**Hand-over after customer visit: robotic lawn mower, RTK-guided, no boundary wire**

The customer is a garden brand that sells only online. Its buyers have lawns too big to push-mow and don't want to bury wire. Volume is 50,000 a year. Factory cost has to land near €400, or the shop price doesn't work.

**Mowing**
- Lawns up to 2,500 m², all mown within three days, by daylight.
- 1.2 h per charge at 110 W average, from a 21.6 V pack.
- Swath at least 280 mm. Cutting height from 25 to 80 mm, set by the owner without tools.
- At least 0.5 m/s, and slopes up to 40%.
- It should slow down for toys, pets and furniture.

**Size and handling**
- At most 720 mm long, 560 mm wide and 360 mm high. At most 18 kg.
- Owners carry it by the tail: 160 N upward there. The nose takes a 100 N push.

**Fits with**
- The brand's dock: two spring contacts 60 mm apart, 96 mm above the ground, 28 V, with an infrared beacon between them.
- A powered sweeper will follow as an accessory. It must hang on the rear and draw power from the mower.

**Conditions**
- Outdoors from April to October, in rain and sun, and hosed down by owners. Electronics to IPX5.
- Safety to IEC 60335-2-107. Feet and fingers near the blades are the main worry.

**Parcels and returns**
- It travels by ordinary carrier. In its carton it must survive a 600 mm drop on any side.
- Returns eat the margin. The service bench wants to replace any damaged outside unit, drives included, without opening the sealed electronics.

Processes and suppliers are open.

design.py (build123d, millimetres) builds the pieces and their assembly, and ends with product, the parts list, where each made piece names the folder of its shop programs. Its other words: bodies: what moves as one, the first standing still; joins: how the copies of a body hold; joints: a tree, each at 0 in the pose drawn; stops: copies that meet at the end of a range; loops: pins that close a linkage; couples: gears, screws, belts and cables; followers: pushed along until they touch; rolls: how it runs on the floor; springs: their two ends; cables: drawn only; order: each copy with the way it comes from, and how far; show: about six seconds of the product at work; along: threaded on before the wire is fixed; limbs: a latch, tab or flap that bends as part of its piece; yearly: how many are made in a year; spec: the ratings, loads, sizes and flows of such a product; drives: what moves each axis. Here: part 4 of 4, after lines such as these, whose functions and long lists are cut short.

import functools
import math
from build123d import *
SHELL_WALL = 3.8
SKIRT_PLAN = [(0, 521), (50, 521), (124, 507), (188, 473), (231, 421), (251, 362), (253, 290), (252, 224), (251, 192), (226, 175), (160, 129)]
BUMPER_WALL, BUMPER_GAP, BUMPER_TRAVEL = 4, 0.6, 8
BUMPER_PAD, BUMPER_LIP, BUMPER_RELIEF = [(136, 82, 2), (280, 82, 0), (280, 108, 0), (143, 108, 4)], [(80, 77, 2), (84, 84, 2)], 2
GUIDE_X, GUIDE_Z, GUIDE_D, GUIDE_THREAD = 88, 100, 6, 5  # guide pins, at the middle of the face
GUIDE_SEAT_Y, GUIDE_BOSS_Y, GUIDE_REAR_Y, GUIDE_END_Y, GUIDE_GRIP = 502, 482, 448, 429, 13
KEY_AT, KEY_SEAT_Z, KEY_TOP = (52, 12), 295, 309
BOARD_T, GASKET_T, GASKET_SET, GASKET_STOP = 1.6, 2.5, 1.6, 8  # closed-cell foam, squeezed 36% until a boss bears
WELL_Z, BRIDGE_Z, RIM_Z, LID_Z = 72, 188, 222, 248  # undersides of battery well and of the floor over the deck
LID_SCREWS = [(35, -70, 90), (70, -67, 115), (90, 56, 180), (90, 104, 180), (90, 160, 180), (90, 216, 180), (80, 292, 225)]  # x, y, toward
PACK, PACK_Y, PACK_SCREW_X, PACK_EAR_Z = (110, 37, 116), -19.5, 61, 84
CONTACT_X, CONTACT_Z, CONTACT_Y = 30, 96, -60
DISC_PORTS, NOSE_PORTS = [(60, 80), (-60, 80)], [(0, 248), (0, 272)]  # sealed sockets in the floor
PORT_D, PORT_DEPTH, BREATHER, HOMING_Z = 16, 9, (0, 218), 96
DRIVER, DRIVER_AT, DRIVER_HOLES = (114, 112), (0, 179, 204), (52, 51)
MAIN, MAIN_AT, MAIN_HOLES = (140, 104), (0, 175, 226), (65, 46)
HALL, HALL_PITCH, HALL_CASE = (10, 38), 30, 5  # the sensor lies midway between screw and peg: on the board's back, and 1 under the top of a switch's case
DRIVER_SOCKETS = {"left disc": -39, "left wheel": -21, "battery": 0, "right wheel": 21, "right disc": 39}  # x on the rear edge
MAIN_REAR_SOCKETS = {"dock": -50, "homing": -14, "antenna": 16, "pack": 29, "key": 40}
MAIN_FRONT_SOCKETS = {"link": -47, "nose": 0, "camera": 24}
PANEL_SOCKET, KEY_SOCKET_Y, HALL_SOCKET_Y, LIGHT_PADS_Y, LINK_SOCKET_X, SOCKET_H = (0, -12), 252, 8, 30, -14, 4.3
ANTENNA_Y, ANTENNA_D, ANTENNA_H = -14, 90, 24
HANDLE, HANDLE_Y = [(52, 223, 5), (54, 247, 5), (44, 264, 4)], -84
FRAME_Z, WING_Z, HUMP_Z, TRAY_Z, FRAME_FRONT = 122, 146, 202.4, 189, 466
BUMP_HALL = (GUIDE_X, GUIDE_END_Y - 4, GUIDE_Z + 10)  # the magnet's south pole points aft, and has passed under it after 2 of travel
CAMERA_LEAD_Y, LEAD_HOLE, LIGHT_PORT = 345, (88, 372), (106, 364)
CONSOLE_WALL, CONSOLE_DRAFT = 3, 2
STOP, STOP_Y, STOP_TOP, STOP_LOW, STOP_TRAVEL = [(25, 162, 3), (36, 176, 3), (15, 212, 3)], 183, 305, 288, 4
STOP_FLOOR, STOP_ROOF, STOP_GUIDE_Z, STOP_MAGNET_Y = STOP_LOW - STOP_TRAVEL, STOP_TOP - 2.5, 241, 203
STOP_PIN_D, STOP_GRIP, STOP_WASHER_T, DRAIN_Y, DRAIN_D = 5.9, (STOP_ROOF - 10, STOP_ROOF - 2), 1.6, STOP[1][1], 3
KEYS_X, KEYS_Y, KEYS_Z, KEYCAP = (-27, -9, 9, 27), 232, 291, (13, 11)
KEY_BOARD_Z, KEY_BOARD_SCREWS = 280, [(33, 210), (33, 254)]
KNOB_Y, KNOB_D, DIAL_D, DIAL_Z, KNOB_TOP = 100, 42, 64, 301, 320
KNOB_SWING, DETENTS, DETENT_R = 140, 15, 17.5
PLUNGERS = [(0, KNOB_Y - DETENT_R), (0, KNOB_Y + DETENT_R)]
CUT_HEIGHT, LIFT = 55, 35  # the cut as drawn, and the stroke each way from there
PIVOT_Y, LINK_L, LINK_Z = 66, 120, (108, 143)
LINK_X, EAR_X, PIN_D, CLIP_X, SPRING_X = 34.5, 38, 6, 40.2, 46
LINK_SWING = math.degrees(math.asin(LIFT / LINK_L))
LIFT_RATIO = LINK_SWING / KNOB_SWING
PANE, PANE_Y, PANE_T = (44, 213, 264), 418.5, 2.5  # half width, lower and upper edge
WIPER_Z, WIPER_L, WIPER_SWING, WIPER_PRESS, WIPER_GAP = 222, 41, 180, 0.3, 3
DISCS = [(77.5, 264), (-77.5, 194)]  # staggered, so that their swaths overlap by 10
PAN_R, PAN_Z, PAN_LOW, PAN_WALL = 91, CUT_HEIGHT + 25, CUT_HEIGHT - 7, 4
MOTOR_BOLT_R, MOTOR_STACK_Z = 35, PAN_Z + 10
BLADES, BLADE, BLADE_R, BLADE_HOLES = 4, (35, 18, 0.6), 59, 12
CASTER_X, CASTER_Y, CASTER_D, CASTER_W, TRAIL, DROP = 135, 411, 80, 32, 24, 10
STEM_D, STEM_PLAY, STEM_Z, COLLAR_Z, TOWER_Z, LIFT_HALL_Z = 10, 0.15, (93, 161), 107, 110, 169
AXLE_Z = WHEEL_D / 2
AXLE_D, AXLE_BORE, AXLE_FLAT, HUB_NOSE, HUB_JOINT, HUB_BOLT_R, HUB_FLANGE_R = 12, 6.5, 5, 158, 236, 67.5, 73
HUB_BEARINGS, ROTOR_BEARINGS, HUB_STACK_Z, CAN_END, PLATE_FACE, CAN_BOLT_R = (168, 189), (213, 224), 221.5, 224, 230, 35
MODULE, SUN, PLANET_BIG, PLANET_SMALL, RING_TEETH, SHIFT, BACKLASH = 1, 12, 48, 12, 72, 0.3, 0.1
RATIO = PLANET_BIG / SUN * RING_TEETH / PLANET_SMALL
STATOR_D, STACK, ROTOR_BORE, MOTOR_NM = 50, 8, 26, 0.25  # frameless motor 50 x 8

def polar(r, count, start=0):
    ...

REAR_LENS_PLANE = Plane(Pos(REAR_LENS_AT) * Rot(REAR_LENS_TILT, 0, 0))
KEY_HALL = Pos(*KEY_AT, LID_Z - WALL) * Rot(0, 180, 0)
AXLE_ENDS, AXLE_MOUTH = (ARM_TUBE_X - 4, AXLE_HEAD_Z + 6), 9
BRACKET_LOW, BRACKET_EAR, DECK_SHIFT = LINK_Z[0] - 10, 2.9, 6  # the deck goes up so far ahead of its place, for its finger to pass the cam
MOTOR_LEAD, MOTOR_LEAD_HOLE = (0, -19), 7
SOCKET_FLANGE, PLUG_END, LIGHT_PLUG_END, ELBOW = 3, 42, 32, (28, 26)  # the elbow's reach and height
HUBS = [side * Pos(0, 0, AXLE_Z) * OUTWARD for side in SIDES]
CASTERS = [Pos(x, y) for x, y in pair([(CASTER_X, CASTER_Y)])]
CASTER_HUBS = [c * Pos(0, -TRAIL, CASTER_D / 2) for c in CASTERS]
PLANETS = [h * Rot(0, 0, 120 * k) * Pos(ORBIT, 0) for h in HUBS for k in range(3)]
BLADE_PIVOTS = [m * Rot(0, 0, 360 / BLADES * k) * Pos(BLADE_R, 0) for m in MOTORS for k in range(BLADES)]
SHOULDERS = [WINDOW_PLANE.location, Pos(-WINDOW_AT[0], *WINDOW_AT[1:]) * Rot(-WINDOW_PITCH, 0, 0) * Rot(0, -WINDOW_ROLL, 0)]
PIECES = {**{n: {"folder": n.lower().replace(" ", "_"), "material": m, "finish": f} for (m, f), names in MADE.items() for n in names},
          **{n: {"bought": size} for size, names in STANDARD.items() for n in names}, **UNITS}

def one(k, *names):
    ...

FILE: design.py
def some(k, each, *names):
    """The k-th set of copies, where a set has so many of each."""
    return [f"{name}-{each * (k - 1) + i + 1}" for name in names for i in range(each)]


def put(copies, way=None, travel=40, **more):
    step = {"put": [copies] if isinstance(copies, str) else copies}
    return {**step, **({"from": list(way), "travel": travel} if way else {}), **more}


def hinge(name, on, at, axis, **more):
    return {"name": name, "type": "hinge", "on": on, "moves": name, "at": list(at), "axis": list(axis), **more}


X, Y, Z, LEFT, BACK, BELOW = (1, 0, 0), (0, 1, 0), (0, 0, 1), (-1, 0, 0), (0, -1, 0), (0, 0, -1)
LINKS = one(1, "Lower link", "Upper link")
HANDS = ((1, "right", X, LEFT), (2, "left", LEFT, X))  # number, name, outward, inward

bodies = {"frame": ["Tub-1"],
          "knob": one(1, "Knob", "Knob ring", "Knob cap", "Keeper pin", "Knob pin", "Height shaft", "Height cam", "Cam pin", "Thrust pin"),
          "detent 1": ["Plunger ball-1"], "detent 2": ["Plunger ball-2"],
          "upper link": ["Upper link-1", *some(2, 2, "Link bush"), *some(4, 2, "Link bush")],
          "lower link": ["Lower link-1", *some(1, 2, "Link bush"), *some(3, 2, "Link bush")],
          "deck": ["Deck pan-1", *some(2, 2, "Link pin", "Stator", "Windings", "Motor Hall ring"), *some(2, 4, "Link clip"), *some(1, 2, "Motor cup", "Motor plate", "Motor grommet"),
                   *some(1, 4, "Spindle bearing outer", "Guard screw"), *some(1, 8, "Motor screw"), *some(1, 2, "Side guard")],
          "bumper": ["Bumper-1", *some(1, 2, "Guide pin", "Guide clip", "Bumper magnet")],
          "stop button": one(1, "Stop button", "Stop magnet", "Stop pin", "Stop clip"),
          "key": one(1, "Safety key", "Key pin", "Key magnet"),
          "wiper": one(1, "Wiper", "Wiper lip", "Wiper shaft")}
joints = [hinge("knob", "frame", (0, KNOB_Y, DIAL_Z), BELOW, range=[-KNOB_SWING, KNOB_SWING], holds_by=["Plunger ball-1", "Knob-1"]),
          *[{"name": f"detent {k}", "type": "slide", "on": "frame", "moves": f"detent {k}", "at": [*spot, DIAL_Z], "axis": list(BELOW), "range": [0, 0.9]} for k, spot in enumerate(PLUNGERS, 1)],
          hinge("upper link", "frame", (0, PIVOT_Y, LINK_Z[1]), X),
          hinge("deck", "upper link", (0, PIVOT_Y + LINK_L, LINK_Z[1]), X),
          hinge("lower link", "frame", (0, PIVOT_Y, LINK_Z[0]), X),
          {"name": "bumper", "type": "slide", "on": "frame", "moves": "bumper", "at": [0, GUIDE_BOSS_Y, GUIDE_Z], "axis": list(BACK), "range": [0, BUMPER_TRAVEL]},
          {"name": "stop button", "type": "slide", "on": "frame", "moves": "stop button", "at": [0, STOP_Y, STOP_FLOOR], "axis": list(BELOW), "range": [0, STOP_TRAVEL]},
          hinge("key", "frame", (*KEY_AT, KEY_SEAT_Z), Z, holds_by=["Key O-ring-1", "Safety key-1"]),  # at a quarter turn it pulls out, which stops the mower
          hinge("wiper", "frame", (0, PANE_Y, WIPER_Z), Y, range=[0, WIPER_SWING])]
# "glue" between motor plate and cup, and round window, wiper motor, rear camera and rain pins, is a sealant
joins = [["Rear plate-1", "Tub-1", "press"], *[[f"Tail plug-{k}", "Tail cover-1", "press"] for k in range(1, 5)], ["Right strip-1", "Shell-1", "glue"], ["Left strip-1", "Shell-1", "glue"], ["Camera cap-1", "Camera housing-1", "glue"],
         ["Camera window-1", "Camera housing-1", "glue"], ["Rear camera-1", "Camera housing-1", "glue"], ["Wiper-1", "Wiper shaft-1", "press"], ["Wiper lip-1", "Wiper-1", "glue"],
         ["Knob ring-1", "Knob-1", "glue"], ["Knob cap-1", "Knob-1", "glue"], ["Keeper pin-1", "Knob-1", "press"],
         ["Stop magnet-1", "Stop button-1", "glue"], ["Stop pin-1", "Stop button-1", "press"], ["Stop clip-1", "Stop pin-1", "snap"], ["Wiper motor-1", "Camera window-1", "glue"],
         ["Key magnet-1", "Safety key-1", "glue"], ["Key pin-1", "Safety key-1", "press"], *[[pin, "Height shaft-1", "press"] for pin in one(1, "Cam pin", "Thrust pin", "Knob pin")],
         *[[f"Link bush-{k + 1}", LINKS[k // 2 % 2], "press"] for k in range(8)], *[[f"Link clip-{k + 1}", f"Link pin-{k // 2 + 1}", "snap"] for k in range(8)]]
couples = [{"follows": "upper link", "drive": "knob", "ratio": LIFT_RATIO, "between": ["Upper link-1", "Height cam-1"]}]  # the deck also floats 12 up from the cam
drives, units = [], []
for k, hand, out, inward in HANDS:
    hub, disc_at, caster_at = HUBS[k - 1].position, DISCS[k - 1], CASTERS[k - 1].position
    bodies |= {f"{hand} wheel": [*one(k, "Hub shell", "Hub seal", "Hub O-ring", "Hub cover", "Rim", "Tyre", "Wheel ring", "Wheel cover"),
                                 *some(k, 2, "Hub bearing outer"), *some(k, 4, "Hub screw", "Wheel screw")],
               f"{hand} rotor": [*one(k, "Rotor", "Rotor cup", "Pinion", "Rotor spacer", "Rotor shim"), *some(k, 2, "Rotor bearing inner")],
               f"{hand} disc": [*one(k + 2, "Rotor", "Rotor cup"), *one(k, "Spindle", "Spindle spacer", "Disc hub", "Spindle nut", "Disc"), *some(k, 2, "Spindle bearing inner"),
                                *some(k, 3, "Disc screw"), *some(k, BLADES, "Blade insert", "Blade screw")],
               f"{hand} caster": [*one(k, "Caster fork", "Caster stem", "Stem clip", "Lift magnet", "Caster axle", "Caster clip", "Caster sleeve"), *some(k, 2, "Caster bearing inner", "Caster spacer")],
               f"{hand} caster wheel": some(k, 2, "Caster half", "Caster bearing outer")}
    joints += [hinge(f"{hand} wheel", "frame", (out[0] * HUB_BEARINGS[1], 0, AXLE_Z), LEFT), hinge(f"{hand} rotor", "frame", (out[0] * HUB_STACK_Z, 0, AXLE_Z), LEFT),
               hinge(f"{hand} disc", "deck", (*disc_at, PAN_Z), Z),
               {**hinge(f"{hand} caster", "frame", (caster_at.X, CASTER_Y, TOWER_Z), Z), "type": "turn-slide", "range": [-DROP, 0], "lifted": True},
               hinge(f"{hand} caster wheel", f"{hand} caster", CASTER_HUBS[k - 1].position, LEFT)]
    for i, (copy, liner) in enumerate(zip(some(k, 3, "Planet"), some(k, 3, "Planet bush"))):
        bodies[name := f"{hand} planet {i + 1}"] = [copy, liner]
        joins.append([liner, copy, "press"])
        units.append({"group": name, "steps": [put(copy), put(liner, inward)]})
        joints.append(hinge(name, "frame", (PLANETS[3 * k - 3 + i] * Pos(0, 0, HUB_JOINT)).position, LEFT))
        couples.append({"follows": name, "drive": f"{hand} wheel", "ratio": RING_TEETH / PLANET_SMALL, "between": [copy, f"Hub cover-{k}"]})
    couples.append({"follows": f"{hand} rotor", "drive": f"{hand} planet 1", "ratio": -PLANET_BIG / SUN, "between": [f"Pinion-{k}", f"Planet-{3 * k - 2}"]})
    for i, copy in enumerate(some(k, BLADES, "Blade")):
        bodies[name := f"{hand} blade {i + 1}"] = [copy]
        joints.append(hinge(name, f"{hand} disc", (BLADE_PIVOTS[BLADES * (k - 1) + i] * Pos(0, 0, CUT_HEIGHT)).position, Z))
    drives += [{"joint": f"{hand} wheel", "by": one(k, "Stator", "Rotor"), "rated": round(MOTOR_NM * RATIO * 0.93, 1), "peak": 2 * MOTOR_NM * RATIO, "speed": 288},
               {"joint": f"{hand} disc", "by": one(k + 2, "Stator", "Rotor"), "rated": MOTOR_NM, "peak": 2 * MOTOR_NM, "speed": 15000}]
    for a, b, how in [("Axle", "Motor can", "press"), ("Hub seal", "Hub shell", "press"), ("Stator", "Motor can", "glue"), ("Rotor", "Rotor cup", "glue"), ("Rotor cup", "Pinion", "press"),
                      ("Tyre", "Rim", "overmould"), ("Wheel cover", "Rim", "snap"), ("Motor plate", "Motor cup", "glue"), ("Seal sleeve", "Axle", "glue"),
                      ("Caster stem", "Caster fork", "press"), ("Stem clip", "Caster stem", "snap"), ("Lift magnet", "Caster stem", "glue"), ("Caster clip", "Caster axle", "snap"),
                      ("Guide clip", "Guide pin", "snap"), ("Bumper magnet", "Guide pin", "glue"),
                      *[(f"{name} plug", f"{name} socket", "press") for name in ("Disc", "Nose", "Light")]]:
        joins.append([*one(k, a, b), how])
    joins += [[f"Stator-{k + 2}", f"Motor cup-{k}", "glue"], [*one(k + 2, "Rotor", "Rotor cup"), "glue"], [f"Rotor cup-{k + 2}", f"Spindle-{k}", "press"], [*some(k, 2, "Caster half"), "weld"],
              [f"Stop bush-{k}", "Console-1", "press"], [f"{hand.title()} potting-1", "Shell-1", "glue"], [f"Charging contact-{k}", "Tub-1", "press"], [f"Rain pin-{k}", "Console-1", "glue"], [f"Rain pin-{k}", "Key board-1", "solder"],
              [f"Side lens-{k}", "Shell-1", "glue"], [f"Light board-{k}", "Shell-1", "glue"], *[[c, f"Planet plate-{k}", "press"] for c in some(k, 3, "Planet pin")],
              *[[c, "Front frame-1", "press"] for c in some(k, 2, "Stem bush")],
              *[[c, f"Disc-{k}", "press"] for c in some(k, BLADES, "Blade insert")]]
    for i in (2 * k - 1, 2 * k):  # each bearing is pressed by one ring only; the other slides into its seat with retaining compound
        joins += [[f"Hub bearing outer-{i}", f"Hub shell-{k}", "press"], [f"Hub bearing inner-{i}", f"Axle-{k}", "glue"], [f"Rotor bearing outer-{i}", f"Planet plate-{k}", "glue"],
                  [f"Spindle bearing inner-{i}", f"Spindle-{k}", "press"], [f"Spindle bearing outer-{i}", f"Motor {'plate' if i % 2 else 'cup'}-{k}", "glue"], [*one(i, "Caster bearing outer", "Caster half"), "press"]]

    def rings(name, i):
        return one(2 * k - 2 + i, f"{name} bearing inner", f"{name} bearing outer")

    units += [
        {"group": f"{hand} plate", "steps": [put(f"Planet plate-{k}"), put(rings("Rotor", 2), inward), put(f"Rotor spacer-{k}", inward), put(rings("Rotor", 1), inward), put(some(k, 3, "Planet pin"), out)]},
        {"group": f"{hand} can", "steps": [put(f"Motor can-{k}"), put(f"Axle-{k}", inward)]},
        {"group": f"{hand} hub shell", "steps": [put(f"Hub shell-{k}"), put(rings("Hub", 2), out, 70), put(f"Hub spacer-{k}", inward), put(rings("Hub", 1), inward)]},
        {"group": f"{hand} hub motor", "steps": [
            put(one(k, "Stator", "Windings", "Motor Hall ring", "Rotor")), put(f"Rotor cup-{k}", inward), put(f"Rotor shim-{k}", out), put(f"@{hand} plate", out), put(f"Pinion-{k}", out), put(f"@{hand} can", inward),
            put(some(k, 3, "Can screw"), out), *[put(f"@{hand} planet {i}", out) for i in (1, 2, 3)], put(f"@{hand} hub shell", inward, 100), put(f"Hub O-ring-{k}", out), put(f"Hub cover-{k}", out),
            put(some(k, 4, "Hub screw"), out), put(f"Seal sleeve-{k}", inward), put(f"Hub seal-{k}", inward), put(f"Axle O-ring-{k}", inward)]},
        {"group": f"{hand} wheel", "steps": [put(f"Rim-{k}"), put(f"Tyre-{k}", in_place="poured")]},  # injected round the rim
        {"group": f"{hand} motor cup", "steps": [put(f"Motor cup-{k}"), put(f"Motor grommet-{k}", Z)]},
        {"group": f"{hand} disc motor", "steps": [
            put(one(k + 2, "Stator", "Windings", "Motor Hall ring", "Rotor")), put(f"Rotor cup-{k + 2}", Z), put(f"Spindle-{k}", BELOW, 70), put(f"Spindle spacer-{k}", Z), put(rings("Spindle", 2), Z),
            put(rings("Spindle", 1), BELOW), put(f"@{hand} motor cup", Z), put(f"Motor plate-{k}", BELOW)]},
        {"group": f"{hand} disc", "steps": [put(f"Disc-{k}"), put(some(k, BLADES, "Blade insert"), Z), *[put(some(k, BLADES, name), BELOW) for name in ("Blade", "Blade screw")]]},
        {"group": f"{hand} caster wheel", "steps": [put(f"Caster half-{2 * k - 1}"), put(f"Caster half-{2 * k}", LEFT), put(rings("Caster", 1), X), put(f"Caster sleeve-{k}", LEFT), put(rings("Caster", 2), LEFT),
                                                    put(f"Caster spacer-{2 * k - 1}", X), put(f"Caster spacer-{2 * k}", LEFT)]},
        {"group": f"{hand} caster", "steps": [put(f"Caster fork-{k}"), put(f"Caster stem-{k}", Z), put(f"@{hand} caster wheel", BELOW, 70), put(f"Caster axle-{k}", X, 60), put(f"Caster clip-{k}", BELOW)]},
        {"group": f"{('lower', 'upper')[k - 1]} link", "steps": [put(LINKS[k - 1]), put([f"Link bush-{2 * k - 1}", f"Link bush-{2 * k + 3}"], X), put([f"Link bush-{2 * k}", f"Link bush-{2 * k + 4}"], LEFT)]}]


def each_side(steps):
    return [step for hand in HANDS for step in steps(*hand)]


order = [
    *units,
    {"group": "cam shaft", "steps": [put("Height shaft-1"), put("Height cam-1", BELOW), put("Cam pin-1", BACK)]},
    {"group": "wiper", "steps": [put("Wiper-1"), put("Wiper lip-1", BACK)]},
    {"group": "window", "steps": [put("Camera window-1"), put(one(1, "Wiper motor", "Wiper shaft"), BACK), put(some(1, 2, "Wiper screw"), Y), put("@wiper", Y)]},
    {"group": "camera head", "steps": [put("Camera housing-1"), put("Rear camera-1", REAR_LENS_PLANE.z_dir), put("Stereo camera-1", BELOW, 90), put(some(1, 2, "Vision seal"), Z), put(some(1, 2, "Vision screw"), Z),
                                       put("@window", Y), put("Camera cap-1", Z)]},
    {"group": "front frame", "steps": [
        put("Front frame-1"), put(["Stem bush-1", "Stem bush-3"], BELOW), put(["Stem bush-2", "Stem bush-4"], Z), put(some(2, 2, "Hall switch"), BELOW, 60), put(some(2, 2, "Hall screw"), BELOW, 60),
        *each_side(lambda k, hand, out, inward: [put(f"@{hand} caster", BELOW, 120), put(f"Stem clip-{k}", X, 25), put(f"Lift magnet-{k}", Z)]), put(some(1, 2, "Hall switch"), Z), put(some(1, 2, "Hall screw"), Z),
        put(some(1, 2, "Light socket"), Z), put("Camera grommet-1", Z), put("Camera gasket-1", Z), put("@camera head", Z), put(some(1, 4, "Camera screw"), Z, 100)]},
    {"group": "stop button", "steps": [put("Stop button-1"), put("Stop pin-1", BELOW), put("Stop magnet-1", BELOW)]},
    {"group": "console", "steps": [
        put("Console-1"), put("Knob O-ring-1", Z), put("Knob-1", Z), put("Keeper pin-1", X, 22), put("Knob ring-1", Z), put("Knob cap-1", Z),
        *[put(one(k, "Plunger body", "Plunger ball"), BELOW, 60) for k in (1, 2)], put(some(1, 2, "Rain pin"), Z),
        put("Stop bush-1", BELOW), put("Stop bush-2", Z), put("Stop O-ring-1", Z), put("Stop washer-1", Z), put("Stop spring-1", Z), put("@stop button", Z, 80), put("Stop clip-1", Y, 15),
        put("Key mat-1", BELOW, 60), put("Key board-1", BELOW), put(some(1, 4, "Key board screw"), BELOW)]},
    {"group": "lid", "steps": [
        put("Lid-1"), put("Hall board-1", BELOW), put("Hall screw-5", BELOW), put("Antenna-1", Z), put("Antenna nut-1", BELOW), put("Console gasket-1", Z), put("@console", Z),
        put(some(1, 6, "Console screw"), BELOW, 70), put("Tail cover-1", Z, 110), put(some(1, 4, "Tail screw"), Z), put(some(1, 4, "Tail plug"), Z)]},
    {"group": "shell", "steps": [put("Shell-1"), put("Right strip-1", X), put("Left strip-1", LEFT), put(some(1, 2, "Side lens"), Z), put(some(1, 2, "Light board"), BELOW, 180),
                                 put(["Right potting-1", "Left potting-1"], in_place="poured")]},
    {"group": "bumper", "steps": [put("Bumper-1"), *[put(some(1, 2, name), BACK, 130) for name in ("Guide pin", "Bumper magnet", "Bumper spring")]]},
    {"group": "deck", "steps": [
        put("Deck pan-1"), put("@right disc motor", Z, 60), put("@left disc motor", Z, 60), put(some(1, 8, "Motor screw"), BELOW), put(some(1, 2, "Disc hub"), BELOW), put(some(1, 2, "Spindle nut"), BELOW),
        put("@lower link", BACK, 60), put("Link pin-3", X, 110), put("@upper link", Z), put("Link pin-4", X, 110), put(some(2, 4, "Link clip"), BELOW, 12),
        put("Link bracket-1", Z, 100), put(some(1, 2, "Link pin"), X, 110), put(some(1, 4, "Link clip"), BELOW, 12), put("Deck spring-1", X), put("Deck spring-2", path=[[0, 3.5, 12], [-80, 0, 0]]),
        put(some(1, 2, "Side guard"), Z), put(some(1, 4, "Guard screw"), Z)]},
    {"group": "driver", "steps": [put("Heat sink-1"), put("Thermal pad-1", Z), put(some(1, 2, "Sink spacer"), Z), put("Driver board-1", Z), put(some(1, 2, "Sink screw"), Z)]},
    {"group": "battery", "steps": [put("Hatch-1"), put("Hatch gasket-1", Z), put("Battery-1", Z), put(some(1, 2, "Battery screw"), Z, 130)]},
    {"group": "key", "steps": [put("Safety key-1"), put("Key O-ring-1", BELOW, 60), put("Key magnet-1", BELOW), put("Key pin-1", X)]},
    put("Tub-1"), put(some(1, 2, "Contact O-ring"), BACK), put(some(1, 2, "Charging contact"), BACK), put("Rear plate-1", BACK), put("Homing eye-1", BACK),
    put([*some(1, 2, "Disc socket", "Nose socket"), "Breather-1"], BELOW),
    put("Shaft O-ring-1", Z), put("Thrust washer-1", Z), put("@cam shaft", BELOW, 250), put("Thrust pin-1", BACK), put("Knob pin-1", X),
    put("@front frame", path=[[0, 0, -30], [0, 120, 0]]), put(some(1, 4, "Frame screw"), BELOW, 80), put(some(1, 2, "Nose plug"), BELOW, 70),
    put("@driver", Z), put(some(1, 4, "Board screw"), Z), put("Main board-1", Z), put(some(2, 4, "Board screw"), Z),
    *each_side(lambda k, hand, out, inward: [put(f"Arm O-ring-{k}", out), put(f"Axle arm-{k}", out), put(some(k, 4, "Arm screw"), out, 100), put(f"@{hand} hub motor", out), put(some(k, 2, "Axle set screw"), BELOW)]),
    put("Lid seal-1", Z, 110), put("@lid", Z, 130), put(some(1, 2 * len(LID_SCREWS), "Lid screw"), BELOW),
    put("Rear block-1", BACK, 80), put(some(1, 4, "Block screw"), BACK, 60),
    put("@shell", Z, 270), put(some(1, 6, "Shell screw"), BELOW, 60), put(some(1, 2, "Light plug"), path=[[0, 0, 12], [0, -40, 0], [0, 0, -180]]),
    put("@bumper", Y, 150), put(some(1, 2, "Guide clip"), BELOW),
    put(["Right apron-1", "Left apron-1"], BELOW, 150), put(some(1, 6, "Apron screw"), BELOW, 150),
    put("@deck", path=[[0, DECK_SHIFT, 0], [0, 0, -160]]), put(some(1, 4, "Bracket screw"), BELOW, 140), put(some(1, 2, "Disc plug"), path=[[0, 0, -14], [0, -8, 0], [0, 0, -140]]),
    *each_side(lambda k, hand, out, inward: [put(f"@{hand} wheel", out, 80), put(some(k, 4, "Wheel screw"), out), put(f"Wheel ring-{k}", out), put(f"Wheel cover-{k}", out),
                                             put(f"@{hand} disc", BELOW), put(some(k, 3, "Disc screw"), BELOW)]),
    put("@battery", BELOW, 140), put(some(1, 4, "Hatch screw"), BELOW), put("@key", Z, 60, turn={"at": [*KEY_AT, KEY_SEAT_Z], "axis": list(Z), "angle": 90}),
]


def lead(d, cores, *spots, finish="black rubber"):
    """A cable in straight runs between spots (x, y, z), which lie on the frame or on the body named; its corners are rounded."""
    points, on = [Vector(*tuple(s)[:3]) for s in spots], [(*s, "frame")[3] for s in spots]
    ways = [(b - a).normalized() for a, b in zip(points, points[1:])]
    through = [(on[0], points[0], ways[0])]
    for body, p, a, b in zip(on[1:], points[1:], ways, ways[1:]):
        reach = 3.3 * d * math.tan(math.radians(a.get_angle(b)) / 2)
        through += [(body, p - a * reach, a), (body, p + b * reach, b)] if reach > 0.01 else [(body, p, a)]
    through.append((on[-1], points[-1], ways[-1]))
    return {"d": d, "cores": cores, "finish": finish, "through": [[body, [round(v, 2) for v in p], [round(v, 3) for v in way]] for body, p, way in through]}


def within(place, *spots):
    return [(place * Pos(spot)).position for spot in spots]


# Rails
#   21.6 V (25.2 V full), 20 A: the pack with its fuse, by 2.5 mm2 wires to the driver board; on through a 4 A fuse and the link (0.34 mm2, two cores a pole) to the main board
#   21.6 V latched, 1 A: the main board's power switch, which the power key or the dock closes and the controller holds or drops; it feeds all converters, and off the mower draws 0.1 mA
#   21.6 V armed, 28 A peak: the driver board's high-side switch. Stop button (two sensors), safety key, or both casters lifted open it in hardware, and only the start key closes it again
#   28 V, 2.5 A: the dock's contacts, through a 3 A fuse and a diode to the charger, which gives 2 A and 25.2 V, ends at 0.2 A, and charges only from 0 to 45 C on the pack's thermistor
#   12 V, 1 A: main board, for the stereo camera, which feeds the rear camera and drives the wiper (6 V, 0.4 A at stall) by its encoder
#   5 V, 1 A: main board, for antenna and side lights; 3.3 V, 0.5 A: one regulator on each board, for logic, radios, homing eye and Hall sensors
# Drivers and inputs
#   wheel and disc motors (3.6 A, 7 A peak): three half bridges and a shunt each on the driver board; phases (0.5 mm2) and Hall lines share a cable
#   brakes: three more MOSFETs a motor short its phases whenever the mower is not armed, also when it is switched off
#   stop button, four keys, rain pins: key board, panel cable; safety key: Hall board and its lead; homing eye and thermistor: a lead each; all to the main board
#   two lift and two bump switches and the side lights: the nose harness; it, the camera's cable and the disc motors plug into sealed sockets under the tub
#   the three leads of the lid have loops, so that they are plugged while it is held over the tub; the wheels' plugs are fitted once their leads have passed the axles
REAR_Y, FRONT_Y, DRIVER_FRONT_Y = MAIN_AT[1] - MAIN[1] / 2, MAIN_AT[1] + MAIN[1] / 2, DRIVER_AT[1] + DRIVER[1] / 2
LOW_Z, HIGH_Z, PLUG, PORT_Z, PLUG_Z = DRIVER_AT[2] + 6, MAIN_AT[2] + 4, BOARD_T + SOCKET_H, BRIDGE_Z + 8, BRIDGE_Z - PLUG_END
PANEL_Y, PACK_TOP, MOTOR_CABLE = MAIN_AT[1] + PANEL_SOCKET[1], WELL_Z + PACK[2] + 10, 5.5


def to_main(name):
    """The last run of a lead to its socket on the main board's rear edge."""
    return [(MAIN_REAR_SOCKETS[name], y, HIGH_Z) for y in (REAR_Y - 14, REAR_Y)]


cables = [
    # the loops let the pack come down with the hatch, to be unplugged
    *[lead(3.6, 1, (26 + u, PACK_Y, PACK_TOP), (26 + u, PACK_Y, 214), (26 + u, 20 + u, 214), (26 + u, 20 + u, 100), (-8 + u, 20 + u, 100), (-8 + u, 20 + u, 212), (12 + u, 80, 212), (12 + u, 101, LOW_Z),
           (u, 116, LOW_Z), (u, REAR_Y, LOW_Z), finish=f"{colour} rubber") for u, colour in ((2.5, "red"), (-2.5, "black"))],
    lead(2, 2, (34, PACK_Y, PACK_TOP), (34, PACK_Y, 208), (34, 10, 208), (34, 10, 100), (14, 10, 100), (14, 10, 222), *to_main("pack")),
    lead(MOTOR_CABLE, 8, (LINK_SOCKET_X, DRIVER_FRONT_Y, LOW_Z - 1), (LINK_SOCKET_X, DRIVER_FRONT_Y + 20, LOW_Z - 1), (MAIN_FRONT_SOCKETS["link"], DRIVER_FRONT_Y + 20, HIGH_Z), (MAIN_FRONT_SOCKETS["link"], FRONT_Y, HIGH_Z)),
    lead(3.2, 10, (0, KEY_SOCKET_Y, KEY_BOARD_Z - PLUG), *[(x, y, 258) for x, y in ((0, KEY_SOCKET_Y), (-38, KEY_SOCKET_Y), (-38, PANEL_Y), (-14, PANEL_Y), (-14, 228), (24, 228), (24, PANEL_Y), (0, PANEL_Y))],
         (0, PANEL_Y, MAIN_AT[2] + PLUG)),
    lead(3, 6, (0, ANTENNA_Y, LID_Z - 12), (0, ANTENNA_Y, 223), (-38, 38, 223), (-38, 38, 120), (-16, 38, 120), (-16, 38, 224), (MAIN_REAR_SOCKETS["antenna"], 75, 224), *to_main("antenna")),
    lead(2, 3, *within(KEY_HALL, (0, HALL_SOCKET_Y, PLUG), (0, HALL_SOCKET_Y, PLUG + 12)), (40, 38, 226), (40, 38, 120), (24, 38, 120), (24, 38, 224), *to_main("key")),
    lead(2, 4, (0, CONTACT_Y + 10, HOMING_Z), (0, CONTACT_Y + 17, HOMING_Z), (MAIN_REAR_SOCKETS["homing"], CONTACT_Y + 17, 227), *to_main("homing")),
    lead(4, 8, (*NOSE_PORTS[0], PORT_Z), (*NOSE_PORTS[0], HIGH_Z), (MAIN_FRONT_SOCKETS["nose"], FRONT_Y, HIGH_Z)),
    lead(4, 6, (*NOSE_PORTS[1], PORT_Z), (*NOSE_PORTS[1], HIGH_Z), (MAIN_FRONT_SOCKETS["camera"], NOSE_PORTS[0][1], HIGH_Z), (MAIN_FRONT_SOCKETS["camera"], FRONT_Y, HIGH_Z)),
    lead(5, 6, (0, CAMERA_LEAD_Y, 256), (0, CAMERA_LEAD_Y, 128), (*NOSE_PORTS[1], 128), (*NOSE_PORTS[1], PLUG_Z)),
    *[lead(1.2, 1, (x, PANE_Y - 27, WIPER_Z), (x, 380, WIPER_Z), (x, 380, 256), finish=f"{colour} rubber") for x, colour in ((4, "red"), (-4, "black"))],
    lead(2, 4, (0, PANE_Y - 29, WIPER_Z), (0, 374, WIPER_Z), (0, 374, 256)),
    lead(2, 4, *within(REAR_LENS_PLANE.location, (0, 0, -12), (0, 0, -24)), (0, 349.5, 262))]

for k, hand, (s, _, _), _ in HANDS:
    wheel_x, disc_x, dock_x, (u, v), (px, py), hub = DRIVER_SOCKETS[f"{hand} wheel"], DRIVER_SOCKETS[f"{hand} disc"], MAIN_REAR_SOCKETS["dock"], DISCS[k - 1], DISC_PORTS[k - 1], HUBS[k - 1]
    elbow_z, motor_y, wire_z = BRIDGE_Z - ELBOW[1], v + MOTOR_LEAD[1], AXLE_ENDS[1] + 3
    cables += [
        lead(2.5, 1, (s * CONTACT_X, CONTACT_Y + 12, CONTACT_Z + 3), (s * CONTACT_X, CONTACT_Y + 12, HIGH_Z + 1), (s * CONTACT_X, 25, HIGH_Z + 1), (dock_x + 2 * s, 75, HIGH_Z + 1), (dock_x + 1.3 * s, REAR_Y + 4, HIGH_Z),
             finish=("red rubber", "black rubber")[k - 1]),
        lead(MOTOR_CABLE, 8, (wheel_x, REAR_Y, LOW_Z), (wheel_x, 70, LOW_Z), (s * 58, 25, LOW_Z), (s * 58, 25, 150), (s * 58, 0, AXLE_Z), (s * (AXLE_ENDS[1] - 6), 0, AXLE_Z)),
        *[lead(1.5, cores, *within(hub * Rot(0, 0, a), (1.7, 0, AXLE_ENDS[1] - 6), (1.7, 0, wire_z), (15.5, 0, wire_z), (19.6, 0, z)), finish=f"{colour} rubber")
          for a, z, cores, colour in ((0, 209.5, 1, "yellow"), (90, 209.5, 1, "green"), (180, 209.5, 1, "blue"), (270, 208.3, 5, "black"))],
        lead(MOTOR_CABLE, 8, (disc_x, REAR_Y, LOW_Z), (disc_x, 112, LOW_Z), (s * 45, 100, 215), (px, py, 215), (px, py, PORT_Z)),
        lead(MOTOR_CABLE, 8, (px, py + ELBOW[0], elbow_z), (px, py + ELBOW[0] + 14, elbow_z), (s * 104, (py + ELBOW[0] + motor_y) / 2, 146, "upper link"),  # the bow is slack for the deck's stroke
             (u, motor_y, 132, "deck"), (u, motor_y, MOTOR_STACK_Z + STACK + 4, "deck"))]
    (hx, hy), (lx, ly), (bx, by, bz), lift_z = LEAD_HOLE, LIGHT_PORT, BUMP_HALL, LIFT_HALL_Z + BOARD_T - 3
    ends = {"lift": [(s * 52, hy, 134), (s * hx, hy, 134), (s * hx, hy, lift_z), (s * hx, CASTER_Y, lift_z), (s * (CASTER_X - HALL[0] / 2), CASTER_Y, lift_z)],
            "bump": [(s * 45, 400, 132), (s * 60, by, bz - 3), (s * (bx - HALL[0] / 2), by, bz - 3)],
            "light": [(s * 55, ly - 2, 129), (s * lx, ly, 129), (s * lx, ly, WING_Z - 8)]}
    for i, end in enumerate(ends.values()):  # the nose harness: six leads are moulded into one plug
        (du, dv), z = polar(2.15, 6, -60)[2 - i], 138 - 3 * i
        cables.append(lead(2, 3, *[(s * du, NOSE_PORTS[0][1] + dv, h) for h in (PLUG_Z, z)], (s * (14 + 4 * i), NOSE_PORTS[1][1], z), (s * (14 + 4 * i), 320, z), *end))
    cables.append(lead(2.5, 3, (s * lx, ly, WING_Z + LIGHT_PLUG_END), (s * lx, ly, 200), (s * lx, 300, 200), (s * 130, 300, 198),
                       *within(SHOULDERS[k - 1], *[(0, LIGHT_PADS_Y, -SHELL_WALL - BOARD_T - drop) for drop in (15, 0)])))

product = {
    "name": "Wire-free robotic lawn mower with twin discs",
    "yearly": 50000,
    "pieces": PIECES,
    "bodies": bodies,
    "joins": joins,
    "joints": joints,
    "loops": [{"between": ["lower link", "deck"], "at": [0, PIVOT_Y + LINK_L, LINK_Z[0]], "axis": list(X)}],
    "couples": couples,
    "followers": [{"joint": f"detent {k}", "between": [f"Plunger ball-{k}", "Knob-1"], "toward": -1} for k in (1, 2)],
    "stops": [*[{"joint": "knob", "at": at, "between": ["Thrust pin-1", "Tub-1"]} for at in (-KNOB_SWING, KNOB_SWING)],
              {"joint": "bumper", "at": 0, "between": ["Guide clip-1", "Front frame-1"]}, {"joint": "bumper", "at": BUMPER_TRAVEL, "between": ["Bumper-1", "Front frame-1"]},
              {"joint": "stop button", "at": 0, "between": ["Stop clip-1", "Console-1"]}, {"joint": "stop button", "at": STOP_TRAVEL, "between": ["Stop button-1", "Console-1"]}],
    "limbs": [{"name": f"key {k}", "of": "Key mat-1", "box": [[x - 7, KEYS_Y - 8, KEY_BOARD_Z + 4], [x + 7, KEYS_Y + 8, KEYS_Z + 2]], "at": [x, KEYS_Y - 8, KEYS_Z - CONSOLE_WALL], "axis": list(LEFT),
               "range": [0, 4]} for k, x in enumerate(KEYS_X, 1)],
    "springs": [*[{"copy": f"Bumper spring-{k}", "from": ["frame", [out[0] * GUIDE_X, GUIDE_BOSS_Y, GUIDE_Z]], "to": ["bumper", [out[0] * GUIDE_X, GUIDE_SEAT_Y, GUIDE_Z]]} for k, _, out, _ in HANDS],
                *[{"copy": f"Deck spring-{k}", "from": ["frame", [out[0] * SPRING_X, PIVOT_Y, LINK_Z[1]]], "to": ["deck", [out[0] * SPRING_X, PIVOT_Y + LINK_L, LINK_Z[0]]]} for k, _, out, _ in HANDS],
                {"copy": "Stop spring-1", "from": ["frame", [0, STOP_Y, STOP_FLOOR + STOP_WASHER_T]], "to": ["stop button", [0, STOP_Y, STOP_ROOF]]}],
    "drives": [*drives, {"joint": "wiper", "by": one(1, "Wiper motor", "Wiper shaft"), "rated": 0.05, "peak": 0.15, "speed": 180}],
    "rolls": {"along": list(Y), "wheels": [w for k, hand, *_ in HANDS for w in ([f"{hand} wheel", f"Tyre-{k}"], [f"{hand} caster wheel", *some(k, 2, "Caster half")])]},
    "cables": cables,
    "order": order,
    "show": [{"move": {"knob": 100, "wiper": WIPER_SWING}, "seconds": 1.6},
             {"move": {"roll": 600, "knob": -60, "wiper": 0, "right disc": 3600, "left disc": -3600}, "seconds": 3, "steady": True},
             {"move": {"bumper": BUMPER_TRAVEL, "right disc": 3960, "left disc": -3960}, "seconds": 0.3},
             {"move": {"roll": 350, "bumper": 0, "knob": 0, "right caster.turn": 180, "left caster.turn": -180, "right disc": 5040, "left disc": -5040}, "seconds": 1.5}],
    "spec": {"size": [519, 648, 330], "grams": 16000, "volts": 21.6, "watts": 110, "run_hours": 1.2,
             "loads": [{"on": "Rear block-1", "newtons": 160, "way": list(Z), "at": [0, HANDLE_Y - 12, HANDLE[2][1]]}, {"on": "Bumper-1", "newtons": 100, "way": list(BACK), "at": [0, SKIRT_PLAN[0][1] + BUMPER_TRAVEL, BUMPER_LIP[0][1] + 3]}],
             "work": [{"drive": "knob", "by": "hand", "out": "upper link", "travel": 2 * LINK_SWING}]},
}
